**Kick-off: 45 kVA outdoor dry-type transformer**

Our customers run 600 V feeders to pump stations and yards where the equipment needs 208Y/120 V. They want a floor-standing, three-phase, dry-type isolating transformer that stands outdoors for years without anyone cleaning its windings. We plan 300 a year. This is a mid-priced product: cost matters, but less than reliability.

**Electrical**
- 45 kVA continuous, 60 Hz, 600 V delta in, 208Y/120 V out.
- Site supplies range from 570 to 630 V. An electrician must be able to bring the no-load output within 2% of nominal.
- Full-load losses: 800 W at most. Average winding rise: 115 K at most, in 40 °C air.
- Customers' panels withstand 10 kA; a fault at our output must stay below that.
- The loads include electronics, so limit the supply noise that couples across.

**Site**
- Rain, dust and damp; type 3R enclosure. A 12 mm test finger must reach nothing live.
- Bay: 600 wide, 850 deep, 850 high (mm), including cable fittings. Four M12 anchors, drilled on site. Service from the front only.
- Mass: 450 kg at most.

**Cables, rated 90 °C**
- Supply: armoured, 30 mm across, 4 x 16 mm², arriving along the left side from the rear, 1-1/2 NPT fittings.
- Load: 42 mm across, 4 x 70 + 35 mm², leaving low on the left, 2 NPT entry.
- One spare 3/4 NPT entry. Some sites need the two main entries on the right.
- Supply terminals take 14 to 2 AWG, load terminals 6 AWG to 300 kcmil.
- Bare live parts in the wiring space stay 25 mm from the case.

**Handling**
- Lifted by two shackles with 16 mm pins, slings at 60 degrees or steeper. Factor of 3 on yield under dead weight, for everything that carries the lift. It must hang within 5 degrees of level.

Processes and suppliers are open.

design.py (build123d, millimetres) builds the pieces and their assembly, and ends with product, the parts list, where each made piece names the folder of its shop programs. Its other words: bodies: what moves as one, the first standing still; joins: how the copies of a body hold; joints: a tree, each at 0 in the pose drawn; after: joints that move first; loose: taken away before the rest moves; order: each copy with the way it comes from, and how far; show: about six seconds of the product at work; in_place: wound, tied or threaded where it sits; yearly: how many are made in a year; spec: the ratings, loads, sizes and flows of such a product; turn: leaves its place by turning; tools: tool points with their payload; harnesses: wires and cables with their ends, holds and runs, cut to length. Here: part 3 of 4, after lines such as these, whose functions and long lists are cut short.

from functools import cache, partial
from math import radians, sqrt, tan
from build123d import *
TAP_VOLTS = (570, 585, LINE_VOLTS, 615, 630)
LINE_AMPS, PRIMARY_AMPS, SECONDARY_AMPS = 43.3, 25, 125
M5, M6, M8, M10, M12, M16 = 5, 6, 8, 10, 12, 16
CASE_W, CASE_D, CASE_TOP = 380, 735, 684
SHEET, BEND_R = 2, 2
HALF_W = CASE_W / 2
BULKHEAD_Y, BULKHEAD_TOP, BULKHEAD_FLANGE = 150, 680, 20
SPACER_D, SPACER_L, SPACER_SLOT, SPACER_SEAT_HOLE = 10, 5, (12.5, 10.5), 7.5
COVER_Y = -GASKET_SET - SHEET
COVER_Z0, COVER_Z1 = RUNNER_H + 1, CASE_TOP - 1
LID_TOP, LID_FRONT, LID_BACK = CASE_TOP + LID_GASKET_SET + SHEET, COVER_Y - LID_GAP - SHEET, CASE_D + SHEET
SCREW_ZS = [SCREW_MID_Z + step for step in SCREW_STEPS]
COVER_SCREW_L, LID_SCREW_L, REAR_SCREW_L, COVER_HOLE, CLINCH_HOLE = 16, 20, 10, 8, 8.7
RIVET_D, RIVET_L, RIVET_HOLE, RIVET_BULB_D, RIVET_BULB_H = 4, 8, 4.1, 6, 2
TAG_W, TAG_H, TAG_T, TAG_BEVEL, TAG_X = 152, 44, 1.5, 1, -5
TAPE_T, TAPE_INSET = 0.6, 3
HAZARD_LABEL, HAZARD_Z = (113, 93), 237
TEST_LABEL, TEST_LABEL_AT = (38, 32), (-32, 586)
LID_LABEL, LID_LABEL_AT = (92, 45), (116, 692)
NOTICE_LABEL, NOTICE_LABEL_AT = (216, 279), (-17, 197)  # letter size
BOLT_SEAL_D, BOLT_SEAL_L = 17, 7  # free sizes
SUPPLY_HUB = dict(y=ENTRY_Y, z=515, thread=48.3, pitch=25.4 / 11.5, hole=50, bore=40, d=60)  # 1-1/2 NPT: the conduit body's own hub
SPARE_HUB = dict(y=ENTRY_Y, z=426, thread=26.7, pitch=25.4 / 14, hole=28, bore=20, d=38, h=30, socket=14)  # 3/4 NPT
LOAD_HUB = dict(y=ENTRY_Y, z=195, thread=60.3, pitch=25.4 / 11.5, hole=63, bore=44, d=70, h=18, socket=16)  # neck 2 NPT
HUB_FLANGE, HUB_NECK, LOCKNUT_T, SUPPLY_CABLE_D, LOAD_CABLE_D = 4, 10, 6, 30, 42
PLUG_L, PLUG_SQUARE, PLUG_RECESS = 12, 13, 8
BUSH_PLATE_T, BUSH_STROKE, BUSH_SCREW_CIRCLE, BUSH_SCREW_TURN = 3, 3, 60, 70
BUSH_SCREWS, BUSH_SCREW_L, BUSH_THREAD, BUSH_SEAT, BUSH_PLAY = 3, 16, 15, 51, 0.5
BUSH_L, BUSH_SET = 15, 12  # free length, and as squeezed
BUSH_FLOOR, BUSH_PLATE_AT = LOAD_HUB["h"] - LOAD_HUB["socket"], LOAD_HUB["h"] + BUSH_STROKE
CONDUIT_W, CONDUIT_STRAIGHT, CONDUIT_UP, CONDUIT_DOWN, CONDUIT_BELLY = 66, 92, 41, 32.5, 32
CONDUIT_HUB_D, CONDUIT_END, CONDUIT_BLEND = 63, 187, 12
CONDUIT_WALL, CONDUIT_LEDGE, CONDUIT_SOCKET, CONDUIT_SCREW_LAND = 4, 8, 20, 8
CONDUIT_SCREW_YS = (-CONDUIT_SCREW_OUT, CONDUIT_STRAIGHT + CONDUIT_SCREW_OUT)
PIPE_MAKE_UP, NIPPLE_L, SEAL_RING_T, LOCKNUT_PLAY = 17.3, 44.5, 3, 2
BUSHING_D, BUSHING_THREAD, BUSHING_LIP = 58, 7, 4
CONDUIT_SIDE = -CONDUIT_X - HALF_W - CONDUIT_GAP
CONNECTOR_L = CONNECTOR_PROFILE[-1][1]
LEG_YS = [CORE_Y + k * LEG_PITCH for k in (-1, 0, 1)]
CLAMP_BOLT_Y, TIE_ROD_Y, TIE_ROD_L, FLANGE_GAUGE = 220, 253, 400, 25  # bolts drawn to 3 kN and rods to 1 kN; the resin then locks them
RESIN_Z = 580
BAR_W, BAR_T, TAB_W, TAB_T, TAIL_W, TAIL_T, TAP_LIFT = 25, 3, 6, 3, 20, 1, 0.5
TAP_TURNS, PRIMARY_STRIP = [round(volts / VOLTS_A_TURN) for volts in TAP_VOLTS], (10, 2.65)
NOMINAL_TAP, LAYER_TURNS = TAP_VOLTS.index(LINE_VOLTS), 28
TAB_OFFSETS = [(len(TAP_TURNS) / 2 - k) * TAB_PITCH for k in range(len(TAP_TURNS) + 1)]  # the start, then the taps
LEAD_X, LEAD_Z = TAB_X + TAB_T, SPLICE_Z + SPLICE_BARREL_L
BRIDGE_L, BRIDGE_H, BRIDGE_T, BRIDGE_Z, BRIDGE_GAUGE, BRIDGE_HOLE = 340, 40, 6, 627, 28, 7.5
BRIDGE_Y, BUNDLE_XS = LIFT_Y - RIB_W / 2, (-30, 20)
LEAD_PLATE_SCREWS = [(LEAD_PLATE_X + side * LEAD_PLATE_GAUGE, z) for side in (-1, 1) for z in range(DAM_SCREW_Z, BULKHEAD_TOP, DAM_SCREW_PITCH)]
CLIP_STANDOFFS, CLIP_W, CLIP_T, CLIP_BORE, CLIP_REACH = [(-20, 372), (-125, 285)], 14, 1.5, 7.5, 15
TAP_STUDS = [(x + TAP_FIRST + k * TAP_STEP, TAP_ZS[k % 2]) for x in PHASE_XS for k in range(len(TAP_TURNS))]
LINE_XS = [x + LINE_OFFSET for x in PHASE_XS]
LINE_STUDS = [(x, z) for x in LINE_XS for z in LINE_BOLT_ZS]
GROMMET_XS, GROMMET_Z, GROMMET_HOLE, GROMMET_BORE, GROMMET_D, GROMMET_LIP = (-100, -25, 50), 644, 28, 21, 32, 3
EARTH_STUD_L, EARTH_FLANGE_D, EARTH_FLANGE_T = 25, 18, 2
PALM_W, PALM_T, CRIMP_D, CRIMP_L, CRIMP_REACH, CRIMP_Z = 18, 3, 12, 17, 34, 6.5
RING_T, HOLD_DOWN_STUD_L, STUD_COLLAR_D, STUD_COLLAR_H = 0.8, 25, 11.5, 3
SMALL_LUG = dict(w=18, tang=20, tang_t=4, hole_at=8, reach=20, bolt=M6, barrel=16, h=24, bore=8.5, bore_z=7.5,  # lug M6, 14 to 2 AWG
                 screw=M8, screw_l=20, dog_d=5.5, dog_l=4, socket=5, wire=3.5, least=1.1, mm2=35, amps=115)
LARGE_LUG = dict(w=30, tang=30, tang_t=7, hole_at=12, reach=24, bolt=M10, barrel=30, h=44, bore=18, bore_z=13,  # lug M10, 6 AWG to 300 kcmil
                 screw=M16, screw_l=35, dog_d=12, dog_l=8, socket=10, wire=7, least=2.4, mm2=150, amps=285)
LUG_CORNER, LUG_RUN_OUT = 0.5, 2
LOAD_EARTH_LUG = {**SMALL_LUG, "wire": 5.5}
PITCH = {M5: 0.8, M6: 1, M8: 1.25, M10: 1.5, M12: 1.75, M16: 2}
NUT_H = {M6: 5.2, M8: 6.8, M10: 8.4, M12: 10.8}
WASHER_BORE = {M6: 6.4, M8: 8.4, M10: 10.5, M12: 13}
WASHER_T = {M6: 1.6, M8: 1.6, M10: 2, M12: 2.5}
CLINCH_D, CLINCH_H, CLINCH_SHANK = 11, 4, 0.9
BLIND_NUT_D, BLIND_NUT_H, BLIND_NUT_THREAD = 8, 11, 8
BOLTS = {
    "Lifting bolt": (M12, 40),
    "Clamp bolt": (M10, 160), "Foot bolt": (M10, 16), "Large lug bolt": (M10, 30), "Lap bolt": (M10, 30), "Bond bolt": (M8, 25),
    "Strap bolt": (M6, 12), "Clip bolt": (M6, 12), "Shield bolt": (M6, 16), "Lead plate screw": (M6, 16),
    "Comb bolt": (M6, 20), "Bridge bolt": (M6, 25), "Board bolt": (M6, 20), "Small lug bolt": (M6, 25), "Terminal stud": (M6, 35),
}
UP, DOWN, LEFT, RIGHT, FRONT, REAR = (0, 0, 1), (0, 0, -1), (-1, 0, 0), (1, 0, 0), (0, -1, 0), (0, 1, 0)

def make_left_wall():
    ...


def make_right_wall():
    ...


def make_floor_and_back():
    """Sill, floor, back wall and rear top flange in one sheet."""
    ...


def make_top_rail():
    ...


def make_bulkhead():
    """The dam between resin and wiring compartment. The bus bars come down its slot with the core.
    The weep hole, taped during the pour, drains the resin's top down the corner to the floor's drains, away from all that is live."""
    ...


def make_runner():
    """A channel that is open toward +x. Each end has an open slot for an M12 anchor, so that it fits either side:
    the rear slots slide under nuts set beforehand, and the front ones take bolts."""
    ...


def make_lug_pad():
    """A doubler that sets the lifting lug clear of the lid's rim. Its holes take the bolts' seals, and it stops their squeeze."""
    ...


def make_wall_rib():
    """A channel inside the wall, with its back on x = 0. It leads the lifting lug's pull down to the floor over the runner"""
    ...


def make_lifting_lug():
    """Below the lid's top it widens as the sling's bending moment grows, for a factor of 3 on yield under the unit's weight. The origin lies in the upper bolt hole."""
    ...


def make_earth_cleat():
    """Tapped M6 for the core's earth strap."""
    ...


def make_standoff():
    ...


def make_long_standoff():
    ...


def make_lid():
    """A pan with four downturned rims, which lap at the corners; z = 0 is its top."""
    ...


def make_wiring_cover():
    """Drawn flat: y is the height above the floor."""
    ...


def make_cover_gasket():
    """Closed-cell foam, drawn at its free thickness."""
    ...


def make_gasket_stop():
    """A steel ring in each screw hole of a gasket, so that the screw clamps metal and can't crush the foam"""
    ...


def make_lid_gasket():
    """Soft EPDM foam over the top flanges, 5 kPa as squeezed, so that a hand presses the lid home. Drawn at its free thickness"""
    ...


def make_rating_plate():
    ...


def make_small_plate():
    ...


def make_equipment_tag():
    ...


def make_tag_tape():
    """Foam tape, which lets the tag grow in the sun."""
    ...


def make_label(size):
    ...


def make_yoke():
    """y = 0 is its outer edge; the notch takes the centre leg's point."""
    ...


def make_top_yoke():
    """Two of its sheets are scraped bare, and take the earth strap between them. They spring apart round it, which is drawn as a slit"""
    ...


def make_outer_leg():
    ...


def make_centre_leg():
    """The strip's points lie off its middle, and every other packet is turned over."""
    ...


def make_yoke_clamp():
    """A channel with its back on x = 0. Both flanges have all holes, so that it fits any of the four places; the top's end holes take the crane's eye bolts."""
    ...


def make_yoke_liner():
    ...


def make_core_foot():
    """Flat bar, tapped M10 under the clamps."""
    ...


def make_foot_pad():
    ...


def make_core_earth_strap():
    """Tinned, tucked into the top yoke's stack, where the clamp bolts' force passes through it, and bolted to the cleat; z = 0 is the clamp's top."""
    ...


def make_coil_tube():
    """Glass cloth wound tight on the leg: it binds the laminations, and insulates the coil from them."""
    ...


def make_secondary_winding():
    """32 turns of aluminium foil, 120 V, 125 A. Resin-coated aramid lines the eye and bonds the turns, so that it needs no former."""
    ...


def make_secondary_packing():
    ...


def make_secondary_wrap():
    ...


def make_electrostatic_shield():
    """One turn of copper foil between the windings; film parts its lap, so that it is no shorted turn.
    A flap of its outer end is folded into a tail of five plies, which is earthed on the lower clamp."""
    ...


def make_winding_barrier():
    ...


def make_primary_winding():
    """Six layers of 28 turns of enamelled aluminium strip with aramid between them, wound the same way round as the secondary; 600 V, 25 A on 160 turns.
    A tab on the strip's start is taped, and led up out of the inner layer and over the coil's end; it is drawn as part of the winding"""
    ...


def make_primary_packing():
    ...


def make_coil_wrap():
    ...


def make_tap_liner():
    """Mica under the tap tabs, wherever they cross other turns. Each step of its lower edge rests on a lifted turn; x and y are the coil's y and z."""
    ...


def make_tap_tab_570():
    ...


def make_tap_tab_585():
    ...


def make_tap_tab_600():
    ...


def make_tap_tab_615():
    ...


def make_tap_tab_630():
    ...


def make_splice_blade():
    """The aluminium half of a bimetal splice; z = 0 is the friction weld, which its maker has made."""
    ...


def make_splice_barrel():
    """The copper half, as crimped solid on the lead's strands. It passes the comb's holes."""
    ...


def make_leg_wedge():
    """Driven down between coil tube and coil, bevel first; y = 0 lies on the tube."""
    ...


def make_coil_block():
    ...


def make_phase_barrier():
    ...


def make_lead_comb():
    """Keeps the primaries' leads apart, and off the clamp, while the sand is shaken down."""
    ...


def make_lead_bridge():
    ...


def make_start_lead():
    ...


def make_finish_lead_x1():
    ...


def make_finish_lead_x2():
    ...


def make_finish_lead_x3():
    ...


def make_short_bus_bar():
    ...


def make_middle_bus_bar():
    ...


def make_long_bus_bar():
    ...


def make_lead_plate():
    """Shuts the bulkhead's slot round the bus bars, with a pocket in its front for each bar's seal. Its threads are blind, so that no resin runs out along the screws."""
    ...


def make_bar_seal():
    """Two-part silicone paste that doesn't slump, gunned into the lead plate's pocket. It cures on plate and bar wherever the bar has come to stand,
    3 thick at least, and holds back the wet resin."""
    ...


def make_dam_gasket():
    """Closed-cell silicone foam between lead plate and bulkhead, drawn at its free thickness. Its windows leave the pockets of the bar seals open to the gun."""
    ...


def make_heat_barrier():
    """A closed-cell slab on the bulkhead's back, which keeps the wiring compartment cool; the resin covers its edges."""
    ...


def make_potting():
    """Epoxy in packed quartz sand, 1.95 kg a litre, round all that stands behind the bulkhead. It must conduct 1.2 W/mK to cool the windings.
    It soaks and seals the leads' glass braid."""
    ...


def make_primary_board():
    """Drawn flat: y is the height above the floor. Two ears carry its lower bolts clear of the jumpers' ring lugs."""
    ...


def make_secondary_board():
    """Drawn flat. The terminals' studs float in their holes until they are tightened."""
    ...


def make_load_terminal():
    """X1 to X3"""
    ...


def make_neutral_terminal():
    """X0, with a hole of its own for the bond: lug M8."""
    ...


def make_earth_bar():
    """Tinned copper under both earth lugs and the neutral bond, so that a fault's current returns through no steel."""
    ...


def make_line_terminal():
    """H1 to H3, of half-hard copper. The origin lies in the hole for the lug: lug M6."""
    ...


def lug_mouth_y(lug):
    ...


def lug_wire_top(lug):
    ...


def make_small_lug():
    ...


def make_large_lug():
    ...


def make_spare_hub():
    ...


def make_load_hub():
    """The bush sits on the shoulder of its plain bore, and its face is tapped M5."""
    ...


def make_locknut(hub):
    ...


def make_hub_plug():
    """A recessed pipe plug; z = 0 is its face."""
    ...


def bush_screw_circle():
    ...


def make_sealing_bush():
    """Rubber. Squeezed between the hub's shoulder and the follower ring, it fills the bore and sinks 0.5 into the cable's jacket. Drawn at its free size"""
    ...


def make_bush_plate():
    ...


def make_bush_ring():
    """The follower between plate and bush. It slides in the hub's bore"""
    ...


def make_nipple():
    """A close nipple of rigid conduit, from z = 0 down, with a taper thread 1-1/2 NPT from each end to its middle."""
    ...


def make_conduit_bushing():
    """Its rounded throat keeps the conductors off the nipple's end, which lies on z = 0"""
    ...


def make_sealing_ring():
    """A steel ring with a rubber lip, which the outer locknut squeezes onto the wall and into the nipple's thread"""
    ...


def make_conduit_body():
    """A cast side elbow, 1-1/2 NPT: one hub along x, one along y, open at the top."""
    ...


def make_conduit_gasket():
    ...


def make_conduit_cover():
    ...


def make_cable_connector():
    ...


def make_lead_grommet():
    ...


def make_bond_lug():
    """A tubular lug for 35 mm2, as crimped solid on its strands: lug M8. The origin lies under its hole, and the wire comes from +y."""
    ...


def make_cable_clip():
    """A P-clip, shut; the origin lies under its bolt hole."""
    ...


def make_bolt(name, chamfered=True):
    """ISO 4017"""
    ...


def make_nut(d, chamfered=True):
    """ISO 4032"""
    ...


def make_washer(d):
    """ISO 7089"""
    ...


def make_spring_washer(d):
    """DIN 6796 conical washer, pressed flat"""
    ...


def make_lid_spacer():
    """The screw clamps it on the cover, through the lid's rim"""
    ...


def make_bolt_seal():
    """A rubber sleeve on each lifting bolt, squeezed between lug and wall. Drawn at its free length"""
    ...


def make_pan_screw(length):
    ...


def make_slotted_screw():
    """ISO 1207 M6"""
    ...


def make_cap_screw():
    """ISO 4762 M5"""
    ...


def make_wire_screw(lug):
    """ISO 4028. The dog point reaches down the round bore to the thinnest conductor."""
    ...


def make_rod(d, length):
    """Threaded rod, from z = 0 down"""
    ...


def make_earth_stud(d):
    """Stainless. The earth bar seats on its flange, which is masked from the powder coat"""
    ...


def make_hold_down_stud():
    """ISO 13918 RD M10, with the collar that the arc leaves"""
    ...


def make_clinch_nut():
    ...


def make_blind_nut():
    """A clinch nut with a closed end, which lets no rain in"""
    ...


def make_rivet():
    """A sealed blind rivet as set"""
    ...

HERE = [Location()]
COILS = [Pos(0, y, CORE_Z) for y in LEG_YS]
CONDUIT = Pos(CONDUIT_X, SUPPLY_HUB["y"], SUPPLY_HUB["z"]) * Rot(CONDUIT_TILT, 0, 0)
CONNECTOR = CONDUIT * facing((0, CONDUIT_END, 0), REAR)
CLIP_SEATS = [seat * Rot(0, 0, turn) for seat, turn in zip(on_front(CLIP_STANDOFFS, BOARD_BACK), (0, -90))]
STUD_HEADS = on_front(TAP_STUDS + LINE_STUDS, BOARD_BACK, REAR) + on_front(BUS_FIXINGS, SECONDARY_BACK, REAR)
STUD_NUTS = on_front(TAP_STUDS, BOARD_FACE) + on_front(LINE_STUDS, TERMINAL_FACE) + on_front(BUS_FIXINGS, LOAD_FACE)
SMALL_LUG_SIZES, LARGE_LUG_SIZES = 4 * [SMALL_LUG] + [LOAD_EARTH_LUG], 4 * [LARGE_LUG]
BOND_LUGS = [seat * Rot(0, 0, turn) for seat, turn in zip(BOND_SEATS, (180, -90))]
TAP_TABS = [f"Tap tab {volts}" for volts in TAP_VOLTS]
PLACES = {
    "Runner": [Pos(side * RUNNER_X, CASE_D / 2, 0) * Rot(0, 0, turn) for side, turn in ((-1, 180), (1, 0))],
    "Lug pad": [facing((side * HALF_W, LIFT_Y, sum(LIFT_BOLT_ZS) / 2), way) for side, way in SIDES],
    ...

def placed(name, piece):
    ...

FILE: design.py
@cache
def potted_pieces():
    """The pieces that the resin flows round."""
    washer = make_washer(M10)
    bolt, nut = (partial(make, chamfered=False) for make in (make_bolt, make_nut))  # without chamfers
    return {
        "Wall rib": make_wall_rib(), "Earth cleat": make_earth_cleat(), "Hold-down stud": make_hold_down_stud(), "Heat barrier": make_heat_barrier(),
        "Yoke": make_yoke(), "Top yoke": make_top_yoke(), "Outer leg": make_outer_leg(), "Centre leg": make_centre_leg(),
        "Yoke liner": make_yoke_liner(), "Yoke clamp": make_yoke_clamp(),
        "Clamp bolt": bolt("Clamp bolt"), "Clamp washer": washer, "Clamp nut": nut(M10),
        "Tie rod": make_rod(M10, TIE_ROD_L), "Tie rod washer": washer, "Tie rod nut": nut(M10),
        "Core foot": make_core_foot(), "Foot pad": make_foot_pad(), "Foot washer": make_spring_washer(M10), "Foot bolt": bolt("Foot bolt"),
        "Hold-down washer": washer, "Hold-down nut": nut(M10),
        "Core earth strap": make_core_earth_strap(), "Strap washer": make_spring_washer(M6), "Strap bolt": bolt("Strap bolt"),
        "Coil tube": make_coil_tube(), "Secondary winding": make_secondary_winding(), "Secondary packing": make_secondary_packing(),
        "Secondary wrap": make_secondary_wrap(), "Electrostatic shield": make_electrostatic_shield(),
        "Shield bolt": bolt("Shield bolt"), "Shield washer": make_spring_washer(M6), "Shield nut": nut(M6), "Leg wedge": make_leg_wedge(),
        "Winding barrier": make_winding_barrier(), "Primary winding": make_primary_winding(), "Primary packing": make_primary_packing(),
        "Tap tab 570": make_tap_tab_570(), "Tap tab 585": make_tap_tab_585(), "Tap tab 600": make_tap_tab_600(),
        "Tap tab 615": make_tap_tab_615(), "Tap tab 630": make_tap_tab_630(), "Tap liner": make_tap_liner(),
        "Coil wrap": make_coil_wrap(), "Coil block": make_coil_block(), "Phase barrier": make_phase_barrier(),
        "Lead comb": make_lead_comb(), "Comb washer": make_washer(M6), "Comb bolt": bolt("Comb bolt"), "Comb nut": nut(M6),
        "Splice blade": make_splice_blade(), "Splice barrel": make_splice_barrel(),
        "Start lead": make_start_lead(), "Finish lead X1": make_finish_lead_x1(), "Finish lead X2": make_finish_lead_x2(), "Finish lead X3": make_finish_lead_x3(),
        "Short bus bar": make_short_bus_bar(), "Middle bus bar": make_middle_bus_bar(), "Long bus bar": make_long_bus_bar(),
        "Lead plate": make_lead_plate(), "Dam gasket": make_dam_gasket(), "Bar seal": make_bar_seal(),
    }


def potted(name):
    return placed(name, potted_pieces()[name])


if __name__ == "__main__":
    assembly = Compound(children=[
        Location() * make_floor_and_back(),  # Floor and back-1
        Location() * make_left_wall(),  # Left wall-1
        Location() * make_right_wall(),  # Right wall-1
        Location() * make_top_rail(),  # Top rail-1
        Location() * make_bulkhead(),  # Bulkhead-1
        Location() * make_potting(),  # Potting-1
        *placed("Runner", make_runner()),  # Runner
        *placed("Lug pad", make_lug_pad()),  # Lug pad
        *potted("Wall rib"),  # Wall rib
        *potted("Earth cleat"),  # Earth cleat
        *placed("Standoff", make_standoff()),  # Standoff
        *placed("Long standoff", make_long_standoff()),  # Long standoff
        *placed("Earth stud", make_earth_stud(M6)),  # Earth stud
        *placed("Bond stud", make_earth_stud(M8)),  # Bond stud
        *placed("Earth bar", make_earth_bar()),  # Earth bar
        *potted("Heat barrier"),  # Heat barrier
        *potted("Hold-down stud"),  # Hold-down stud
        *placed("Clinch nut", make_clinch_nut()),  # Clinch nut
        *placed("Blind nut", make_blind_nut()),  # Blind nut
        *placed("Bolt seal", make_bolt_seal()),  # Bolt seal
        *placed("Lifting lug", make_lifting_lug()),  # Lifting lug
        *placed("Lifting bolt", make_bolt("Lifting bolt")),  # Lifting bolt
        *placed("Lifting washer", make_washer(M12)),  # Lifting washer
        *placed("Lifting lock washer", make_spring_washer(M12)),  # Lifting lock washer
        *placed("Lifting nut", make_nut(M12)),  # Lifting nut
        *placed("Lid", make_lid()),  # Lid
        *placed("Lid gasket", make_lid_gasket()),  # Lid gasket
        *placed("Lid label", make_label(LID_LABEL)),  # Lid label
        *placed("Notice label", make_label(NOTICE_LABEL)),  # Notice label
        *placed("Lid spacer", make_lid_spacer()),  # Lid spacer
        *placed("Lid screw", make_pan_screw(LID_SCREW_L)),  # Lid screw
        *placed("Rear lid screw", make_pan_screw(REAR_SCREW_L)),  # Rear lid screw
        *placed("Wiring cover", make_wiring_cover()),  # Wiring cover
        *placed("Cover gasket", make_cover_gasket()),  # Cover gasket
        *placed("Gasket stop", make_gasket_stop()),  # Gasket stop
        *placed("Cover screw", make_pan_screw(COVER_SCREW_L)),  # Cover screw
        *placed("Rating plate", make_rating_plate()),  # Rating plate
        *placed("Small plate", make_small_plate()),  # Small plate
        *placed("Plate rivet", make_rivet()),  # Plate rivet
        *placed("Tag tape", make_tag_tape()),  # Tag tape
        *placed("Equipment tag", make_equipment_tag()),  # Equipment tag
        *placed("Hazard label", make_label(HAZARD_LABEL)),  # Hazard label
        *placed("Test label", make_label(TEST_LABEL)),  # Test label
        *potted("Yoke"),  # Yoke
        *potted("Top yoke"),  # Top yoke
        *potted("Outer leg"),  # Outer leg
        *potted("Centre leg"),  # Centre leg
        *potted("Yoke liner"),  # Yoke liner
        *potted("Yoke clamp"),  # Yoke clamp
        *potted("Clamp bolt"),  # Clamp bolt
        *potted("Clamp washer"),  # Clamp washer
        *potted("Clamp nut"),  # Clamp nut
        *potted("Tie rod"),  # Tie rod
        *potted("Tie rod washer"),  # Tie rod washer
        *potted("Tie rod nut"),  # Tie rod nut
        *potted("Core foot"),  # Core foot
        *potted("Foot pad"),  # Foot pad
        *potted("Foot washer"),  # Foot washer
        *potted("Foot bolt"),  # Foot bolt
        *potted("Hold-down washer"),  # Hold-down washer
        *potted("Hold-down nut"),  # Hold-down nut
        *potted("Core earth strap"),  # Core earth strap
        *potted("Strap washer"),  # Strap washer
        *potted("Strap bolt"),  # Strap bolt
        *potted("Coil tube"),  # Coil tube
        *potted("Secondary winding"),  # Secondary winding
        *potted("Secondary packing"),  # Secondary packing
        *potted("Secondary wrap"),  # Secondary wrap
        *potted("Electrostatic shield"),  # Electrostatic shield
        *potted("Shield bolt"),  # Shield bolt
        *potted("Shield washer"),  # Shield washer
        *potted("Shield nut"),  # Shield nut
        *potted("Winding barrier"),  # Winding barrier
        *potted("Primary winding"),  # Primary winding
        *potted("Primary packing"),  # Primary packing
        *potted("Coil wrap"),  # Coil wrap
        *potted("Tap liner"),  # Tap liner
        *potted("Tap tab 570"),  # Tap tab 570
        *potted("Tap tab 585"),  # Tap tab 585
        *potted("Tap tab 600"),  # Tap tab 600
        *potted("Tap tab 615"),  # Tap tab 615
        *potted("Tap tab 630"),  # Tap tab 630
        *potted("Leg wedge"),  # Leg wedge
        *potted("Coil block"),  # Coil block
        *potted("Phase barrier"),  # Phase barrier
        *potted("Lead comb"),  # Lead comb
        *potted("Comb washer"),  # Comb washer
        *potted("Comb bolt"),  # Comb bolt
        *potted("Comb nut"),  # Comb nut
        *potted("Splice blade"),  # Splice blade
        *potted("Splice barrel"),  # Splice barrel
        *placed("Lead bridge", make_lead_bridge()),  # Lead bridge
        *placed("Bridge washer", make_washer(M6)),  # Bridge washer
        *placed("Bridge bolt", make_bolt("Bridge bolt")),  # Bridge bolt
        *placed("Bridge lock washer", make_spring_washer(M6)),  # Bridge lock washer
        *placed("Bridge nut", make_nut(M6)),  # Bridge nut
        *potted("Start lead"),  # Start lead
        *potted("Finish lead X1"),  # Finish lead X1
        *potted("Finish lead X2"),  # Finish lead X2
        *potted("Finish lead X3"),  # Finish lead X3

        *potted("Short bus bar"),  # Short bus bar
        *potted("Middle bus bar"),  # Middle bus bar
        *potted("Long bus bar"),  # Long bus bar
        *potted("Lead plate"),  # Lead plate
        *potted("Dam gasket"),  # Dam gasket
        *potted("Bar seal"),  # Bar seal
        *placed("Lead plate screw", make_bolt("Lead plate screw")),  # Lead plate screw
        *placed("Lead grommet", make_lead_grommet()),  # Lead grommet
        *placed("Primary board", make_primary_board()),  # Primary board
        *placed("Secondary board", make_secondary_board()),  # Secondary board
        *placed("Board washer", make_washer(M6)),  # Board washer
        *placed("Board lock washer", make_spring_washer(M6)),  # Board lock washer
        *placed("Board bolt", make_bolt("Board bolt")),  # Board bolt
        *placed("Cable clip", make_cable_clip()),  # Cable clip
        *placed("Clip washer", make_washer(M6)),  # Clip washer
        *placed("Clip bolt", make_bolt("Clip bolt")),  # Clip bolt
        *placed("Line terminal", make_line_terminal()),  # Line terminal
        *placed("Load terminal", make_load_terminal()),  # Load terminal
        *placed("Neutral terminal", make_neutral_terminal()),  # Neutral terminal
        *placed("Lap bolt", make_bolt("Lap bolt")),  # Lap bolt
        *placed("Lap washer", make_washer(M10)),  # Lap washer
        *placed("Lap lock washer", make_spring_washer(M10)),  # Lap lock washer
        *placed("Lap nut", make_nut(M10)),  # Lap nut
        *placed("Bond bolt", make_bolt("Bond bolt")),  # Bond bolt
        *placed("Bond washer", make_washer(M8)),  # Bond washer
        *placed("Bond lug", make_bond_lug()),  # Bond lug
        *placed("Bond lock washer", make_spring_washer(M8)),  # Bond lock washer
        *placed("Bond nut", make_nut(M8)),  # Bond nut
        *placed("Terminal stud", make_bolt("Terminal stud")),  # Terminal stud
        *placed("Stud lock washer", make_spring_washer(M6)),  # Stud lock washer
        *placed("Stud washer", make_washer(M6)),  # Stud washer
        *placed("Stud nut", make_nut(M6)),  # Stud nut
        *placed("Ring washer", make_spring_washer(M6)),  # Ring washer
        *placed("Ring nut", make_nut(M6)),  # Ring nut
        *placed("Small lug", make_small_lug()),  # Small lug
        *placed("Small lug bolt", make_bolt("Small lug bolt")),  # Small lug bolt
        *placed("Small lug washer", make_washer(M6)),  # Small lug washer
        *placed("Small lug lock washer", make_spring_washer(M6)),  # Small lug lock washer
        *placed("Small lug nut", make_nut(M6)),  # Small lug nut
        *placed("Small wire screw", make_wire_screw(SMALL_LUG)),  # Small wire screw
        *placed("Large lug", make_large_lug()),  # Large lug
        *placed("Large lug bolt", make_bolt("Large lug bolt")),  # Large lug bolt
        *placed("Large lug washer", make_washer(M10)),  # Large lug washer
        *placed("Large lug lock washer", make_spring_washer(M10)),  # Large lug lock washer
        *placed("Large lug nut", make_nut(M10)),  # Large lug nut
        *placed("Large wire screw", make_wire_screw(LARGE_LUG)),  # Large wire screw
        *placed("Sealing ring", make_sealing_ring()),  # Sealing ring
        *placed("Spare hub", make_spare_hub()),  # Spare hub
        *placed("Load hub", make_load_hub()),  # Load hub
        *placed("Spare locknut", make_locknut(SPARE_HUB)),  # Spare locknut
        *placed("Load locknut", make_locknut(LOAD_HUB)),  # Load locknut
        *placed("Hub plug", make_hub_plug()),  # Hub plug
        *placed("Nipple", make_nipple()),  # Nipple
        *placed("Outer locknut", make_locknut(SUPPLY_HUB)),  # Outer locknut
        *placed("Inner locknut", make_locknut(SUPPLY_HUB)),  # Inner locknut
        *placed("Conduit bushing", make_conduit_bushing()),  # Conduit bushing
        *placed("Bush ring", make_bush_ring()),  # Bush ring
        *placed("Sealing bush", make_sealing_bush()),  # Sealing bush
        *placed("Bush plate", make_bush_plate()),  # Bush plate
        *placed("Bush screw", make_cap_screw()),  # Bush screw
        *placed("Conduit body", make_conduit_body()),  # Conduit body
        *placed("Conduit gasket", make_conduit_gasket()),  # Conduit gasket
        *placed("Conduit cover", make_conduit_cover()),  # Conduit cover
        *placed("Conduit screw", make_slotted_screw()),  # Conduit screw
        *placed("Cable connector", make_cable_connector()),  # Cable connector
    ])


# ---------------------------------------------------------------- the product

def copies(name, *numbers):
    """Names of those copies of a piece, or of all."""
    return [f"{name}-{n}" for n in numbers or range(1, len(PLACES.get(name, HERE)) + 1)]


def made(material, finish, *names, **more):
    return {name: {"folder": name.lower().replace(" ", "_"), "material": material, "finish": finish, **more} for name in names}


def bought(what, *names, **more):
    return {name: {"bought": what, **more} for name in names}


def thread(d, start, end, male=False, pitch=None):
    return {"male": male, "d": d, "pitch": pitch or PITCH[d], "from": list(start), "to": list(end)}


def pipe_thread(hub, z0, z1, male=False):
    return thread(hub["thread"], (0, 0, z0), (0, 0, z1), male, hub["pitch"])


def bolt_pieces(special):
    return {name: {"bought": f"ISO4017 M{d}x{length}", "finish": "zinc steel", **special.get(name, {})} for name, (d, length) in BOLTS.items()}


def wire_screw_piece(name, lug):
    return bought("dog point set screw ISO 4028 M{screw} x {screw_l}".format(**lug), name, material="bolt steel 23MnB4", finish="zinc steel",
                  threads=[thread(lug["screw"], (0, 0, 0), (0, 0, lug["dog_l"] - lug["screw_l"]), True)])


def outdoor_screw(what, name, length):
    return bought(what.format(length), name, material="bolt steel 23MnB4", finish="zinc flake", threads=[thread(M6, (0, 0, 0), (0, 0, -length), True)])


def earth_stud_piece(name, d):
    return bought(f"earthing weld stud M{d} x {EARTH_STUD_L} with contact flange, A2", name, material="stainless steel 304", finish="stainless steel",
                  threads=[thread(d, (0, 0, EARTH_FLANGE_T), (0, 0, EARTH_STUD_L), True)])


def place_of(copy):
    name, _, number = copy.rpartition("-")
    return PLACES[name][int(number) - 1]


def axis_of(place):
    return [round(v, 6) for v in place.z_axis.direction]


def point_of(place, x=0, y=0, z=0):
    return [round(v, 3) for v in (place * Pos(x, y, z)).position]


def put(names, way=UP, travel=60):
    return {"put": names, "from": list(way), "travel": travel}


def fit(name, *numbers, travel=20):
    """Steps that bring those copies in along their own axes."""
    ways = {}
    if name in BOLTS:
        travel = BOLTS[name][1] + 10
    for copy in copies(name, *numbers):
        ways.setdefault(tuple(axis_of(place_of(copy))), []).append(copy)
    return [put(names, way, travel) for way, names in ways.items()]


def tuck(name, *numbers, travel=12, aside=None, inward=False):
    """Steps for copies that come in from the side, under a flange or behind a board, and then along their axes."""
    steps = []
    for copy in copies(name, *numbers):
        place = place_of(copy)
        sideways = [[80 if (place.position.X > 0) != inward else -80, 0, 0]]
        steps.append({"put": [copy], "path": [[travel * v for v in axis_of(place)], *(aside or sideways)]})
    return steps


def clinch(sheet):
    """The nuts are pressed in while that sheet still fits under the press."""
    return fit("Clinch nut", *[n for n, copy in enumerate(CLINCHED, 1) if copy == sheet])


def wound(names):
    return {"put": names, "in_place": "wound"}


def of_coil(name, n):
    """The copies of a piece that belong to that coil."""
    count = len(PLACES[name]) // len(COILS)
    return copies(name)[count * (n - 1):count * n]


def tap_tabs(n):
    return [f"{name}-{n}" for name in TAP_TABS]


def primary_tabs(n):
    """The start, then the taps."""
    return [f"Primary winding-{n}", *tap_tabs(n)]


def coil_steps(n):
    """A coil is wound and welded on a collapsible steel mandrel, whose slot holds the start lead, and comes off it once it is baked."""
    return {"group": f"coil {n}", "steps": [
        {"put": [f"Start lead-{n}"]},
        wound([f"Secondary winding-{n}"]),
        put([f"Finish lead X{n}-1"], RIGHT),
        wound(of_coil("Secondary packing", n)),
        wound([f"Secondary wrap-{n}"]),
        wound([f"Electrostatic shield-{n}"]),
        wound([f"Winding barrier-{n}"]),
        wound([f"Primary winding-{n}"]),
        put([f"Tap liner-{n}"], LEFT),
        put(tap_tabs(n), LEFT),
        wound(of_coil("Primary packing", n)),
        wound([f"Coil wrap-{n}"]),
    ]}


def coil_joins(n):
    """The conductors are TIG welded."""
    secondary, primary = f"Secondary winding-{n}", f"Primary winding-{n}"
    tube, start, finish = f"Coil tube-{n}", f"Start lead-{n}", f"Finish lead X{n}-1"
    layers = [secondary, f"Secondary wrap-{n}", f"Electrostatic shield-{n}", f"Winding barrier-{n}", primary, f"Coil wrap-{n}"]
    return [
        [tube, LEGS[n - 1], "glue"],
        *[[wedge, other, "glue"] for wedge, outside in zip(of_coil("Leg wedge", n), 3 * [secondary] + [start]) for other in (tube, outside)],
        *[[b, a, "glue"] for a, b in zip(layers, layers[1:])],
        *[[packing, secondary, "glue"] for packing in of_coil("Secondary packing", n)],
        *[[packing, primary, "glue"] for packing in of_coil("Primary packing", n)],
        [f"Tap liner-{n}", primary, "glue"],
        *[[tab, primary, "weld"] for tab in tap_tabs(n)],
        *[[blade, tab, "weld"] for blade, tab in zip(of_coil("Splice blade", n), primary_tabs(n))],
        [start, secondary, "weld"], [finish, secondary, "weld"],
        [BUS_BARS[3], start, "weld"], [BUS_BARS[n - 1], finish, "weld"],
    ]


def screw_joint(copy, d, out, down=0):
    place = place_of(copy)
    return {"name": copy.lower(), "type": "screw", "on": "case", "moves": copy.lower(), "at": point_of(place), "axis": axis_of(place),
            "pitch": PITCH[d], "range": [round(360 * travel / PITCH[d]) for travel in (-down, out)], "comes_out": True}


def wire_screw_joints(name, lugs):
    """From down on the thinnest conductor to out of the lug."""
    return [screw_joint(copy, lug["screw"], lug["h"] - lug_wire_top(lug) + LUG_RUN_OUT, lug["wire"] - lug["least"]) for copy, lug in zip(copies(name), lugs)]


def ring(stud, out, upper=False):
    """A crimped ring lug on the terminal stud with that number."""
    seat = STUD_NUTS[stud - 1]
    return {"on": f"Stud nut-{stud}", "by": "ring M6", "at": point_of(seat, z=WASHER_T[M6] + NUT_H[M6] + upper * RING_T), "out": out, "row": FRONT, "after": "Board bolt-1"}


def line_stud(phase, lower=False):
    return len(TAP_STUDS) + 2 * phase + 1 + lower


def bank_of(phase):
    """A primary starts on the line before its own (Dyn1), and its tap studs stand beside that terminal."""
    return (phase - 1) % 3


def tap_stud(phase, tap):
    return len(TAP_TURNS) * bank_of(phase) + tap + 1


def tap_net(phase, tap):
    return f"{'ABC'[phase]}{TAP_VOLTS[tap]}"


def coil_leads(phase):
    """The start and the five taps of one primary. Each lead gets its glass braid, its splice and its ring lug on the bench, and is led through a grommet to the primary board."""
    bank = bank_of(phase)
    y, gx = LEG_YS[phase], GROMMET_XS[bank]
    splices = zip(of_coil("Splice blade", phase + 1), of_coil("Splice barrel", phase + 1))
    studs = [line_stud(bank), *(tap_stud(phase, tap) for tap in range(len(TAP_TURNS)))]
    nets = [f"H{bank + 1}", *(tap_net(phase, tap) for tap in range(len(TAP_TURNS)))]
    ends, runs, wires = {}, [], []
    holds = {
        "rise": {"at": [LEAD_X + 60, y, RESIN_Z + 35], "along": RIGHT},
        "grommet": {"by": f"Lead grommet-{bank + 1}", "at": [gx, BULKHEAD_Y + SHEET / 2, GROMMET_Z], "along": FRONT, "after": "Lead grommet-1"},
        "fan": {"at": [gx, BULKHEAD_Y - 25, GROMMET_Z], "along": FRONT},
    }
    for k, ((blade, barrel), offset, stud, net) in enumerate(zip(splices, TAB_OFFSETS, studs, nets)):
        ends[f"tab{k}"] = {"on": blade, "drawn": barrel, "by": "ferrule", "at": [LEAD_X, y + offset, LEAD_Z], "out": UP}
        ends[f"stud{k}"] = ring(stud, UP)
        holds[f"resin{k}"] = {"by": "Potting-1", "at": [LEAD_X, y + offset, RESIN_Z - 5], "along": UP, "after": "Potting-1"}
        runs.append({"via": [f"tab{k}", RESIN_Z - 5 - LEAD_Z, f"resin{k}", RISE_LENGTHS[k], "rise"], "cover": "white braid"})
        runs.append(["fan", FAN_LENGTHS[bank][k], f"stud{k}"])
        wires.append([net, f"tab{k}.1", f"stud{k}.1", "10 mm2 silicone black", PRIMARY_AMPS])
    if y > BRIDGE_Y:
        holds["bridge"] = {"by": "Lead bridge-1", "at": [BUNDLE_XS[phase - 1], BRIDGE_Y - BRIDGE_T / 2, BRIDGE_Z], "along": FRONT, "after": "Lead grommet-1"}
    runs.append({"via": ["rise", *BUNDLE_WAYS[phase], "grommet", 26, "fan"], "cover": "white braid"})
    return {"name": f"Coil leads {'ABC'[phase]}", "after": of_coil("Splice barrel", phase + 1)[-1], "ends": ends, "holds": holds, "runs": runs, "wires": wires}


def tap_jumper(phase):
    """From the chosen tap to that phase's line terminal: it closes the delta."""
    return {"name": f"Tap jumper {'ABC'[phase]}", "after": "Board bolt-1",
            "ends": {"tap": ring(tap_stud(phase, NOMINAL_TAP), DOWN, upper=True), "line": ring(line_stud(phase, lower=True), LEFT if phase else RIGHT)},
            "runs": [{"via": ["tap", *JUMPER_WAYS[bank_of(phase)], "line"], "dressed": not phase}],
            "wires": [[f"{tap_net(phase, NOMINAL_TAP)}>H{phase + 1}", "tap.1", "line.1", "10 mm2 silicone red", PRIMARY_AMPS]]}


def neutral_bond():
    """Half the phases' section. Its crimp lugs lie straight on the neutral terminal and on the earth bar."""
    ends = {end: {"on": stud, "drawn": lug, "by": "ring M8", "at": point_of(place, y=CRIMP_REACH, z=CRIMP_Z), "out": [round(v) for v in place.y_axis.direction]}
            for end, stud, lug, place in zip(("x0", "earth"), ("Bond bolt-1", "Bond stud-1"), copies("Bond lug"), BOND_LUGS)}
    return {"name": "Neutral bond", "after": "Bond lug-2", "ends": ends,
            "runs": [["x0", 170, [25, 110, 70], "earth"]],
            "wires": [["X0>PE", "x0.1", "earth.1", "35 mm2 silicone green-yellow"]]}


def in_lug(name, n, lug):
    """The insulation ends at the lug's mouth. The stripped end, a barrel's length more, lies under the screw and isn't drawn"""
    place = PLACES[name][n - 1]
    return {"on": f"{name}-{n}", "by": "screw", "at": point_of(place, y=lug_mouth_y(lug), z=lug_wire_top(lug) - lug["wire"] / 2), "out": [round(v) for v in place.y_axis.direction],
            "amps": lug["amps"], "mm2": lug["mm2"]}


def supply_cable():
    """The armoured cable ends in the connector, and its cores go on through the conduit body."""
    y, z, along = SUPPLY_HUB["y"], SUPPLY_HUB["z"], axis_of(CONNECTOR)
    inward = [-v for v in along]
    cores = (("H1", "red", LINE_AMPS), ("H2", "black", LINE_AMPS), ("H3", "blue", LINE_AMPS), ("PE", "green-yellow", 0))
    return {"name": "Supply", "after": "Cable connector-1",
            "ends": {"feeder": {"by": "open", "at": point_of(CONNECTOR, z=CONNECTOR_L + 5), "out": inward},
                     "strip": {"by": "strip", "at": point_of(CONNECTOR, z=10), "along": inward},
                     **{net: in_lug("Small lug", n, SMALL_LUG) for n, (net, _, _) in enumerate(cores, 1)}},
            "holds": {"gland": {"by": "Cable connector-1", "at": point_of(CONNECTOR, z=60), "along": inward},
                      "fan": {"at": [-125, 35, 440], "along": DOWN},
                      **{f"clip{n}": {"by": f"Cable clip-{n}", "at": point_of(seat, y=-CLIP_REACH, z=CLIP_BORE / 2 + CLIP_T), "along": way}
                         for n, (seat, way) in enumerate(zip(CLIP_SEATS, (RIGHT, DOWN)), 1)}},
            "runs": [["feeder", 100, "gland", 50, "strip"],
                     {"via": ["strip", 375, point_of(CONDUIT, -8, 45), point_of(CONDUIT, 25, 0), [-170, y, z], [-130, 40, z - 25], "fan"], "dressed": True},
                     *[["fan", length, [(x - 125) / 2, 50, 362], net] for net, x, length in zip(("H1", "H2"), LINE_XS, (174, 199))],
                     ["fan", 175, "clip1", 109, "H3"], ["fan", 180, "clip2", 170, "PE"]],
            "cables": [{"kind": "4x16 black armoured XLPE cable, 90 C", "d": SUPPLY_CABLE_D, "from": "feeder", "to": "strip",
                        "cores": [[net, str(n), str(n), colour, amps] for n, (net, colour, amps) in enumerate(cores, 1)]}],
            "wires": [[net, f"strip.{n}", f"{net}.1", f"16 mm2 XLPE {colour}", amps] for n, (net, colour, amps) in enumerate(cores, 1)]}


def load_cable():
    """The load's cable is sealed in the lower hub, and its cores fan out to the lugs."""
    y, z, mouth = LOAD_HUB["y"], LOAD_HUB["z"], -HALF_W - BUSH_PLATE_AT - BUSH_PLATE_T
    cores = (("X1", 70, "red", SECONDARY_AMPS), ("X2", 70, "black", SECONDARY_AMPS), ("X3", 70, "blue", SECONDARY_AMPS), ("X0", 70, "white", 0), ("PE", 35, "green-yellow", 0))
    return {"name": "Load", "after": "Cable connector-1",
            "ends": {"load": {"by": "open", "at": [mouth - 7, y, z], "out": RIGHT},
                     "strip": {"by": "strip", "at": [-175, y, z], "along": RIGHT},
                     "PE": in_lug("Small lug", 5, LOAD_EARTH_LUG),
                     **{core[0]: in_lug("Large lug", n, LARGE_LUG) for n, core in enumerate(cores[:-1], 1)}},
            "holds": {"bush": {"by": "Sealing bush-1", "at": [-HALF_W - BUSH_FLOOR - BUSH_SET / 2, y, z], "along": RIGHT, "after": "Bush screw-1"}},
            "runs": [["load", 23, "bush", 23, "strip"], *[["strip", length, core[0]] for core, length in zip(cores, (205, 175, 162, 154, 150))]],
            "cables": [{"kind": "4x70+35 black XLPE cable, 90 C", "d": LOAD_CABLE_D, "from": "load", "to": "strip",
                        "cores": [[net, str(n), str(n), f"{colour} {mm2} mm2", amps] for n, (net, mm2, colour, amps) in enumerate(cores, 1)]}],
            "wires": [[net, f"{net}.1", f"strip.{n}", f"{mm2} mm2 XLPE {colour}", amps] for n, (net, mm2, colour, amps) in enumerate(cores, 1)]}


# Free lengths of the coil leads, and length and way of each jumper, which reaches all five of its taps
RISE_LENGTHS = (90, 85, 83, 83, 85, 90)
BUNDLE_WAYS = ([225, [-20, 270, 600], [35, 235, 615]], [91, "bridge", 245], [270, "bridge", 235])
FAN_LENGTHS = ((180, 130, 87, 130, 90, 135), (170, 130, 88, 130, 105, 145), (170, 130, 98, 140, 120, 155))
JUMPER_WAYS = ([125, [-95, 50, 490]], [125, [5, 50, 490]], [318, [108, 75, 500], [85, 28, 492], [-75, 28, 492], [-100, 75, 474]])

GREY, GREEN, RED_BOARD, ARAMID = "#93a2a9 paint", "#7ba088 paint", "#a63a2c plastic", "#e2d3a4 plastic"
STEEL = "mild steel S235"
PAN_SCREW = "pan head screw M6 x {}, square recess"
BRONZE = dict(material="phosphor bronze", finish="bronze")
CONDUIT_HUB = "watertight conduit hub 3/4 NPT with bonding locknut"
LOAD_GLAND = f"cable gland 2 NPT with pressure plate and bonding locknut, for cable {LOAD_CABLE_D}"
SPLICE = f"bimetal transition terminal, copper crimp barrel 10 mm2 friction welded to an aluminium blade {TAB_W} x {TAB_T}"
BUS_BARS = ["Short bus bar-1", "Middle bus bar-1", "Long bus bar-1", "Long bus bar-2"]
LEGS = ["Outer leg-1", "Centre leg-1", "Outer leg-2"]
WALLS = ["Left wall-1", "Right wall-1"]
CLINCHED = [wall for wall in WALLS for _ in SCREW_ZS] + 2 * ["Floor and back-1"] + 2 * ["Top rail-1"]
COVER_STOPS, DAM_STOPS = copies("Gasket stop")[:-len(LEAD_PLATE_SCREWS)], copies("Gasket stop")[-len(LEAD_PLATE_SCREWS):]
PRIMARY_STUDS = range(1, len(TAP_STUDS + LINE_STUDS) + 1)
BUS_STUDS = range(PRIMARY_STUDS.stop, len(STUD_HEADS) + 1)
ROUND_BOARD, PAST_FLANGE = [[-120, 0, 0], [0, -200, 0]], [[-30, 0, 0], [0, 0, 250]]
SCREW_OUT, LID_LIFT, COVER_PULL, COVER_ASIDE = 60, 250, 30, 90
LID_SCREWS_OUT = {copy.lower(): 360 * SCREW_OUT for copy in copies("Lid screw") + copies("Rear lid screw")}
COVER_SCREWS_OUT = {copy.lower(): 360 * SCREW_OUT for copy in copies("Cover screw")}
WIRE_SCREWS = [copy.lower() for copy in copies("Small wire screw") + copies("Large wire screw")]

product = {
    "name": "45 kVA three-phase encapsulated dry-type transformer, outdoor",
    "yearly": 300,
    "pieces": {
        **made(STEEL, GREY, "Floor and back", "Left wall", "Right wall", "Top rail", "Bulkhead", "Runner", "Lug pad", "Wall rib", "Earth cleat", "Standoff", "Long standoff", "Lid", "Wiring cover"),
        **made("structural steel S355", GREY, "Lifting lug"),
        **made("foam", "black rubber", "Cover gasket", "Lid gasket", "Dam gasket"),  # EPDM foam, and silicone foam at the hot dam
        **made("silicone", "#8c8f91 plastic", "Bar seal"),
        **made(STEEL, "zinc steel", "Gasket stop"),
        **made("stainless steel 304", "stainless steel", "Rating plate", "Small plate"),
        **made("acrylic", "white plastic", "Equipment tag"),
        **made("grain-oriented electrical steel", "#4b4338 paint", "Yoke", "Top yoke", "Outer leg", "Centre leg"),
        **made(STEEL, "black paint", "Yoke clamp", "Core foot"),
        **made("aramid paper", ARAMID, "Yoke liner"),
        **made("insulation winding", ARAMID, "Coil tube", "Secondary packing", "Secondary wrap", "Winding barrier", "Primary packing", "Coil wrap"),
        **made("mica sheet", "#b9a888 plastic", "Tap liner"),
        **made("ceramic fibre board", "#3c3c3c plastic", "Heat barrier"),
        **made("aluminium winding", "aluminium", "Secondary winding", "Primary winding"),
        **made("aluminium 1350", "aluminium", *TAP_TABS, "Start lead", "Finish lead X1", "Finish lead X2", "Finish lead X3"),
        **made("aluminium 6101-T6", "aluminium", "Short bus bar", "Middle bus bar", "Long bus bar"),
        **made("copper winding", "copper", "Electrostatic shield"),
        **made("copper ETP", "tinned copper", "Core earth strap", "Line terminal", "Load terminal", "Neutral terminal", "Earth bar"),
        **made("GPO-3 laminate", RED_BOARD, "Foot pad", "Leg wedge", "Coil block", "Phase barrier", "Lead comb", "Lead bridge", "Lead plate", "Primary board", "Secondary board"),
        **made("aluminium 6061-T6", "aluminium", "Small lug", "Large lug"),
        **made("cast epoxy", "#8a7048 plastic", "Potting"),  # packed quartz sand flooded with class 180 epoxy
        **bought("CLINCH M6", "Clinch nut"),
        **bought("blind self-clinching nut M6", "Blind nut", material="cold-heading steel C10C", finish="zinc steel", threads=[thread(M6, (0, 0, -CLINCH_SHANK), (0, 0, BLIND_NUT_THREAD))]),
        **outdoor_screw(PAN_SCREW, "Cover screw", COVER_SCREW_L),
        **outdoor_screw(PAN_SCREW, "Lid screw", LID_SCREW_L),
        **outdoor_screw(PAN_SCREW, "Rear lid screw", REAR_SCREW_L),
        **outdoor_screw("slotted cheese head screw ISO 1207 M6 x {}", "Conduit screw", COVER_SCREW_L),
        **bought(f"round spacer {SPACER_D} x {SPACER_L}, bore {WASHER_BORE[M6]}", "Lid spacer", material=STEEL, finish="zinc flake"),
        **bought(f"sealing sleeve {M12} x {BOLT_SEAL_D} x {BOLT_SEAL_L}", "Bolt seal", material="rubber EPDM", finish="black rubber"),
        **bought(f"ISO4762 M5x{BUSH_SCREW_L}", "Bush screw", finish="zinc flake"),
        **bolt_pieces({"Terminal stud": BRONZE, "Lifting bolt": {"finish": "zinc flake"}}),
        **bought(f"ROD M10x{TIE_ROD_L}", "Tie rod"),
        **bought("ISO4032 M6", "Stud nut", material="brass C260", finish="brass"),
        **bought("ISO4032 M6", "Ring nut", **BRONZE),
        **bought("ISO4032 M6", "Shield nut", "Comb nut", "Bridge nut", "Small lug nut"),
        **bought("ISO4032 M8", "Bond nut"),
        **bought("ISO4032 M10", "Clamp nut", "Tie rod nut", "Hold-down nut", "Large lug nut", "Lap nut"),
        **bought("ISO4032 M12", "Lifting nut"),
        **bought("ISO7089 M6", "Comb washer", "Bridge washer", "Board washer", "Clip washer", "Small lug washer"),
        **bought("ISO7089 M6", "Stud washer", material="brass C260", finish="brass"),
        **bought("ISO7089 M8", "Bond washer"),
        **bought("ISO7089 M10", "Clamp washer", "Tie rod washer", "Hold-down washer", "Large lug washer", "Lap washer"),
        **bought("bonded sealing washer M12, steel with an EPDM lip", "Lifting washer", material=STEEL, finish="zinc flake"),
        **bought("conical washer DIN 6796 M6", "Strap washer", "Shield washer", "Bridge lock washer", "Board lock washer", "Stud lock washer", "Ring washer", "Small lug lock washer", material="spring steel", finish="zinc steel"),
        **bought("conical washer DIN 6796 M8", "Bond lock washer", material="spring steel", finish="zinc steel"),
        **bought("conical washer DIN 6796 M10", "Foot washer", "Large lug lock washer", "Lap lock washer", material="spring steel", finish="zinc steel"),
        **bought("conical washer DIN 6796 M12", "Lifting lock washer", material="spring steel", finish="zinc steel"),
        **wire_screw_piece("Small wire screw", SMALL_LUG),
        **wire_screw_piece("Large wire screw", LARGE_LUG),
        **earth_stud_piece("Earth stud", M6),
        **earth_stud_piece("Bond stud", M8),
        **bought(SPLICE, "Splice blade", material="aluminium 1350", finish="aluminium"),
        **bought(SPLICE, "Splice barrel", material="copper ETP", finish="copper"),
        **bought("tubular cable lug 35 mm2 for M8", "Bond lug", material="copper ETP", finish="tinned copper"),
        **bought(f"weld stud ISO 13918 M10 x {HOLD_DOWN_STUD_L}", "Hold-down stud", material=STEEL, finish="steel", threads=[thread(M10, (0, 0, STUD_COLLAR_H), (0, 0, HOLD_DOWN_STUD_L), True)]),
        **bought(f"sealed blind rivet {RIVET_D} x {RIVET_L}, large head", "Plate rivet", material=STEEL, finish="zinc steel", set=True),
        **bought("self-adhesive vinyl label {} x {}".format(*HAZARD_LABEL), "Hazard label", material="PVC", finish="white plastic"),
        **bought("self-adhesive vinyl label {} x {}".format(*TEST_LABEL), "Test label", material="PVC", finish="white plastic"),
        **bought("self-adhesive vinyl label {} x {}".format(*LID_LABEL), "Lid label", material="PVC", finish="white plastic"),
        **bought("self-adhesive vinyl label {} x {}".format(*NOTICE_LABEL), "Notice label", material="PVC", finish=GREY),
        **bought(f"double-sided foam tape {TAG_H - 2 * TAPE_INSET} x {TAPE_T}", "Tag tape", material="foam", finish="white plastic"),
        **bought(f"silicone grommet {GROMMET_BORE} for a hole {GROMMET_HOLE}", "Lead grommet", material="silicone", finish="black rubber"),
        **bought(f"heat-stabilised nylon P-clip {CLIP_BORE} for M6", "Cable clip", material="PA6 V0", finish="black plastic"),
        **bought(CONDUIT_HUB, "Spare hub", material="zinc", finish="#87948c paint", threads=[
            pipe_thread(SPARE_HUB, 0, -HUB_NECK, True), pipe_thread(SPARE_HUB, SPARE_HUB["h"], SPARE_HUB["h"] - SPARE_HUB["socket"])]),
        **bought(CONDUIT_HUB, "Spare locknut", material="zinc", finish="zinc steel", threads=[pipe_thread(SPARE_HUB, 0, LOCKNUT_T)]),
        **bought("recessed pipe plug 3/4 NPT", "Hub plug", material="zinc", finish="zinc steel", threads=[pipe_thread(SPARE_HUB, 0, -PLUG_L, True)]),
        **bought(LOAD_GLAND, "Load hub", material="zinc", finish=GREEN, threads=[
            pipe_thread(LOAD_HUB, 0, -HUB_NECK, True),
            *[thread(M5, point_of(spot, z=LOAD_HUB["h"]), point_of(spot, z=LOAD_HUB["h"] - BUSH_THREAD)) for spot in bush_screw_circle()]]),
        **bought(LOAD_GLAND, "Load locknut", material="zinc", finish="zinc steel", threads=[pipe_thread(LOAD_HUB, 0, LOCKNUT_T)]),
        **bought(LOAD_GLAND, "Sealing bush", material="rubber EPDM", finish="black rubber"),
        **bought(LOAD_GLAND, "Bush plate", material=STEEL, finish=GREEN),
        **bought(LOAD_GLAND, "Bush ring", material=STEEL, finish="zinc steel"),
        **bought("rigid conduit close nipple 1-1/2 NPT", "Nipple", material=STEEL, finish="zinc steel", threads=[pipe_thread(SUPPLY_HUB, 0, -NIPPLE_L, True)]),
        **bought("conduit locknut 1-1/2", "Outer locknut", material=STEEL, finish="zinc steel", threads=[pipe_thread(SUPPLY_HUB, 0, LOCKNUT_T)]),
        **bought("conduit bonding locknut 1-1/2, toothed", "Inner locknut", material=STEEL, finish="zinc steel", threads=[pipe_thread(SUPPLY_HUB, 0, LOCKNUT_T)]),
        **bought("insulating conduit bushing 1-1/2, 150 C", "Conduit bushing", material="bakelite", finish="black plastic", threads=[pipe_thread(SUPPLY_HUB, -BUSHING_THREAD, 0)]),
        **bought("conduit sealing ring 1-1/2, steel with a bonded rubber lip", "Sealing ring", material=STEEL, finish="zinc steel"),
        **bought("conduit body 1-1/2 NPT, side elbow", "Conduit body", material="aluminium A356", finish=GREEN, threads=[
            thread(SUPPLY_HUB["thread"], (CONDUIT_SIDE, 0, 0), (CONDUIT_SIDE - CONDUIT_SOCKET, 0, 0), pitch=SUPPLY_HUB["pitch"]),
            thread(SUPPLY_HUB["thread"], (0, CONDUIT_END, 0), (0, CONDUIT_END - CONDUIT_SOCKET, 0), pitch=SUPPLY_HUB["pitch"]),
            *[thread(M6, (0, y, CONDUIT_UP), (0, y, CONDUIT_UP - CONDUIT_LEDGE)) for y in CONDUIT_SCREW_YS]]),
        **bought("conduit body gasket 1-1/2", "Conduit gasket", material="rubber CR", finish="black rubber"),
        **bought("conduit body cover 1-1/2, cast", "Conduit cover", material="aluminium A356", finish=GREEN),
        **bought("coated cable gland 1-1/2 NPT for armoured cable", "Cable connector", material="aluminium 6061-T6", finish="black plastic", threads=[pipe_thread(SUPPLY_HUB, 0, -PIPE_MAKE_UP, True)]),
    },
    "bodies": {
        "case": ["Floor and back-1"],
        "lid": ["Lid-1", "Lid gasket-1", "Lid label-1", "Notice label-1"],
        "cover": ["Wiring cover-1", "Cover gasket-1", *COVER_STOPS, "Rating plate-1", "Small plate-1", *copies("Plate rivet"), "Tag tape-1", "Equipment tag-1", "Hazard label-1", "Test label-1"],
        **{screw.lower(): [screw, spacer] for screw, spacer in zip(copies("Lid screw"), copies("Lid spacer"))},
        **{copy.lower(): [copy] for name in ("Rear lid screw", "Cover screw", "Small wire screw", "Large wire screw") for copy in copies(name)},
    },
    "joins": [
        # MIG seams, tight where they hold resin, stitched along the ribs and run round the standoffs; the studs are stud welded
        *[[copy, "Floor and back-1", "weld"] for copy in [*WALLS, "Bulkhead-1", *copies("Runner"), *copies("Wall rib"), *copies("Hold-down stud")]],
        *[[copy, wall, "weld"] for wall, pad, rib in zip(WALLS, copies("Lug pad"), copies("Wall rib")) for copy in ("Bulkhead-1", "Top rail-1", pad, rib)],
        *[[copy, "Bulkhead-1", "weld"] for name in ("Standoff", "Long standoff", "Earth stud", "Bond stud") for copy in copies(name)],
        ["Earth cleat-1", "Right wall-1", "weld"],
        # The sheet flows into each clinch nut's undercut, which isn't drawn
        *[[nut, sheet, "press"] for nut, sheet in zip(copies("Clinch nut"), CLINCHED)],
        *[[nut, "Floor and back-1", "press"] for nut in copies("Blind nut")],
        *[[copy, "Wiring cover-1", "glue"] for copy in ("Cover gasket-1", *COVER_STOPS, "Tag tape-1", "Hazard label-1", "Test label-1")],
        ["Equipment tag-1", "Tag tape-1", "glue"],
        *[[copy, "Lid-1", "glue"] for copy in ("Lid gasket-1", "Lid label-1", "Notice label-1")],
        ["Heat barrier-1", "Bulkhead-1", "glue"],
        *[join for n in (1, 2, 3) for join in coil_joins(n)],
        # Varnish
        *[[copy, "Yoke-1", "glue"] for copy in copies("Phase barrier")],
        # Silicone adhesive keeps the gasket and its stops on their plate while the core is lowered
        *[[copy, "Lead plate-1", "glue"] for copy in ("Dam gasket-1", *DAM_STOPS)],
        # Each seal cures on the plate and on its bar
        *[[seal, other, "glue"] for seal, bar in zip(copies("Bar seal"), BUS_BARS) for other in ("Lead plate-1", bar)],
        # The resin bonds to the case and to what it buries
        *[["Potting-1", copy, "glue"] for copy in ["Floor and back-1", *WALLS, *copies("Wall rib"), "Bulkhead-1", *copies("Coil wrap"), "Yoke-1", "Top yoke-1", *copies("Yoke clamp"), *LEGS]],
    ],
    "joints": [
        *[screw_joint(copy, M6, SCREW_OUT) for name in ("Lid screw", "Rear lid screw", "Cover screw") for copy in copies(name)],
        {"name": "lid", "type": "slide", "on": "case", "moves": "lid", "at": [0, CASE_D / 2, LID_TOP], "axis": UP, "range": [0, LID_LIFT], "loose": True, "after": LID_SCREWS_OUT},
        # The cover has no pivot, and is carried aside. It also comes off with the lid on, lowered 20 from under the rim
        {"name": "cover", "type": "turn-slide", "on": "case", "moves": "cover", "at": [-HALF_W, COVER_Y, COVER_Z0], "axis": FRONT,
         "range": {"slide": [0, COVER_PULL], "turn": [0, COVER_ASIDE]}, "loose": True,
         "after": {**LID_SCREWS_OUT, **COVER_SCREWS_OUT, "lid": LID_LIFT, "cover.slide": COVER_PULL}},
        *wire_screw_joints("Small wire screw", SMALL_LUG_SIZES),
        *wire_screw_joints("Large wire screw", LARGE_LUG_SIZES),
    ],
    "order": [
        {"put": ["Floor and back-1"]}, *clinch("Floor and back-1"), *fit("Blind nut"),
        put(copies("Runner"), DOWN),
        *fit("Hold-down stud"),
        put(["Bulkhead-1"]),
        *fit("Standoff"), *fit("Long standoff"), *fit("Earth stud"), *fit("Bond stud"),
        {"group": "left wall", "steps": [{"put": ["Left wall-1"]}, *clinch("Left wall-1"), *fit("Lug pad", 1), put(["Wall rib-1"], RIGHT)]},
        {"group": "right wall", "steps": [{"put": ["Right wall-1"]}, *clinch("Right wall-1"), *fit("Lug pad", 2), put(["Wall rib-2", "Earth cleat-1"], LEFT)]},
        {"group": "top rail", "steps": [{"put": ["Top rail-1"]}, *clinch("Top rail-1")]},
        put(["@left wall"], LEFT, 100), put(["@right wall"], RIGHT, 100), put(["@top rail"]),
        *[coil_steps(n) for n in (1, 2, 3)],
        {"group": "lead plate", "steps": [{"put": ["Lead plate-1"]}, put(DAM_STOPS, FRONT), *fit("Dam gasket")]},
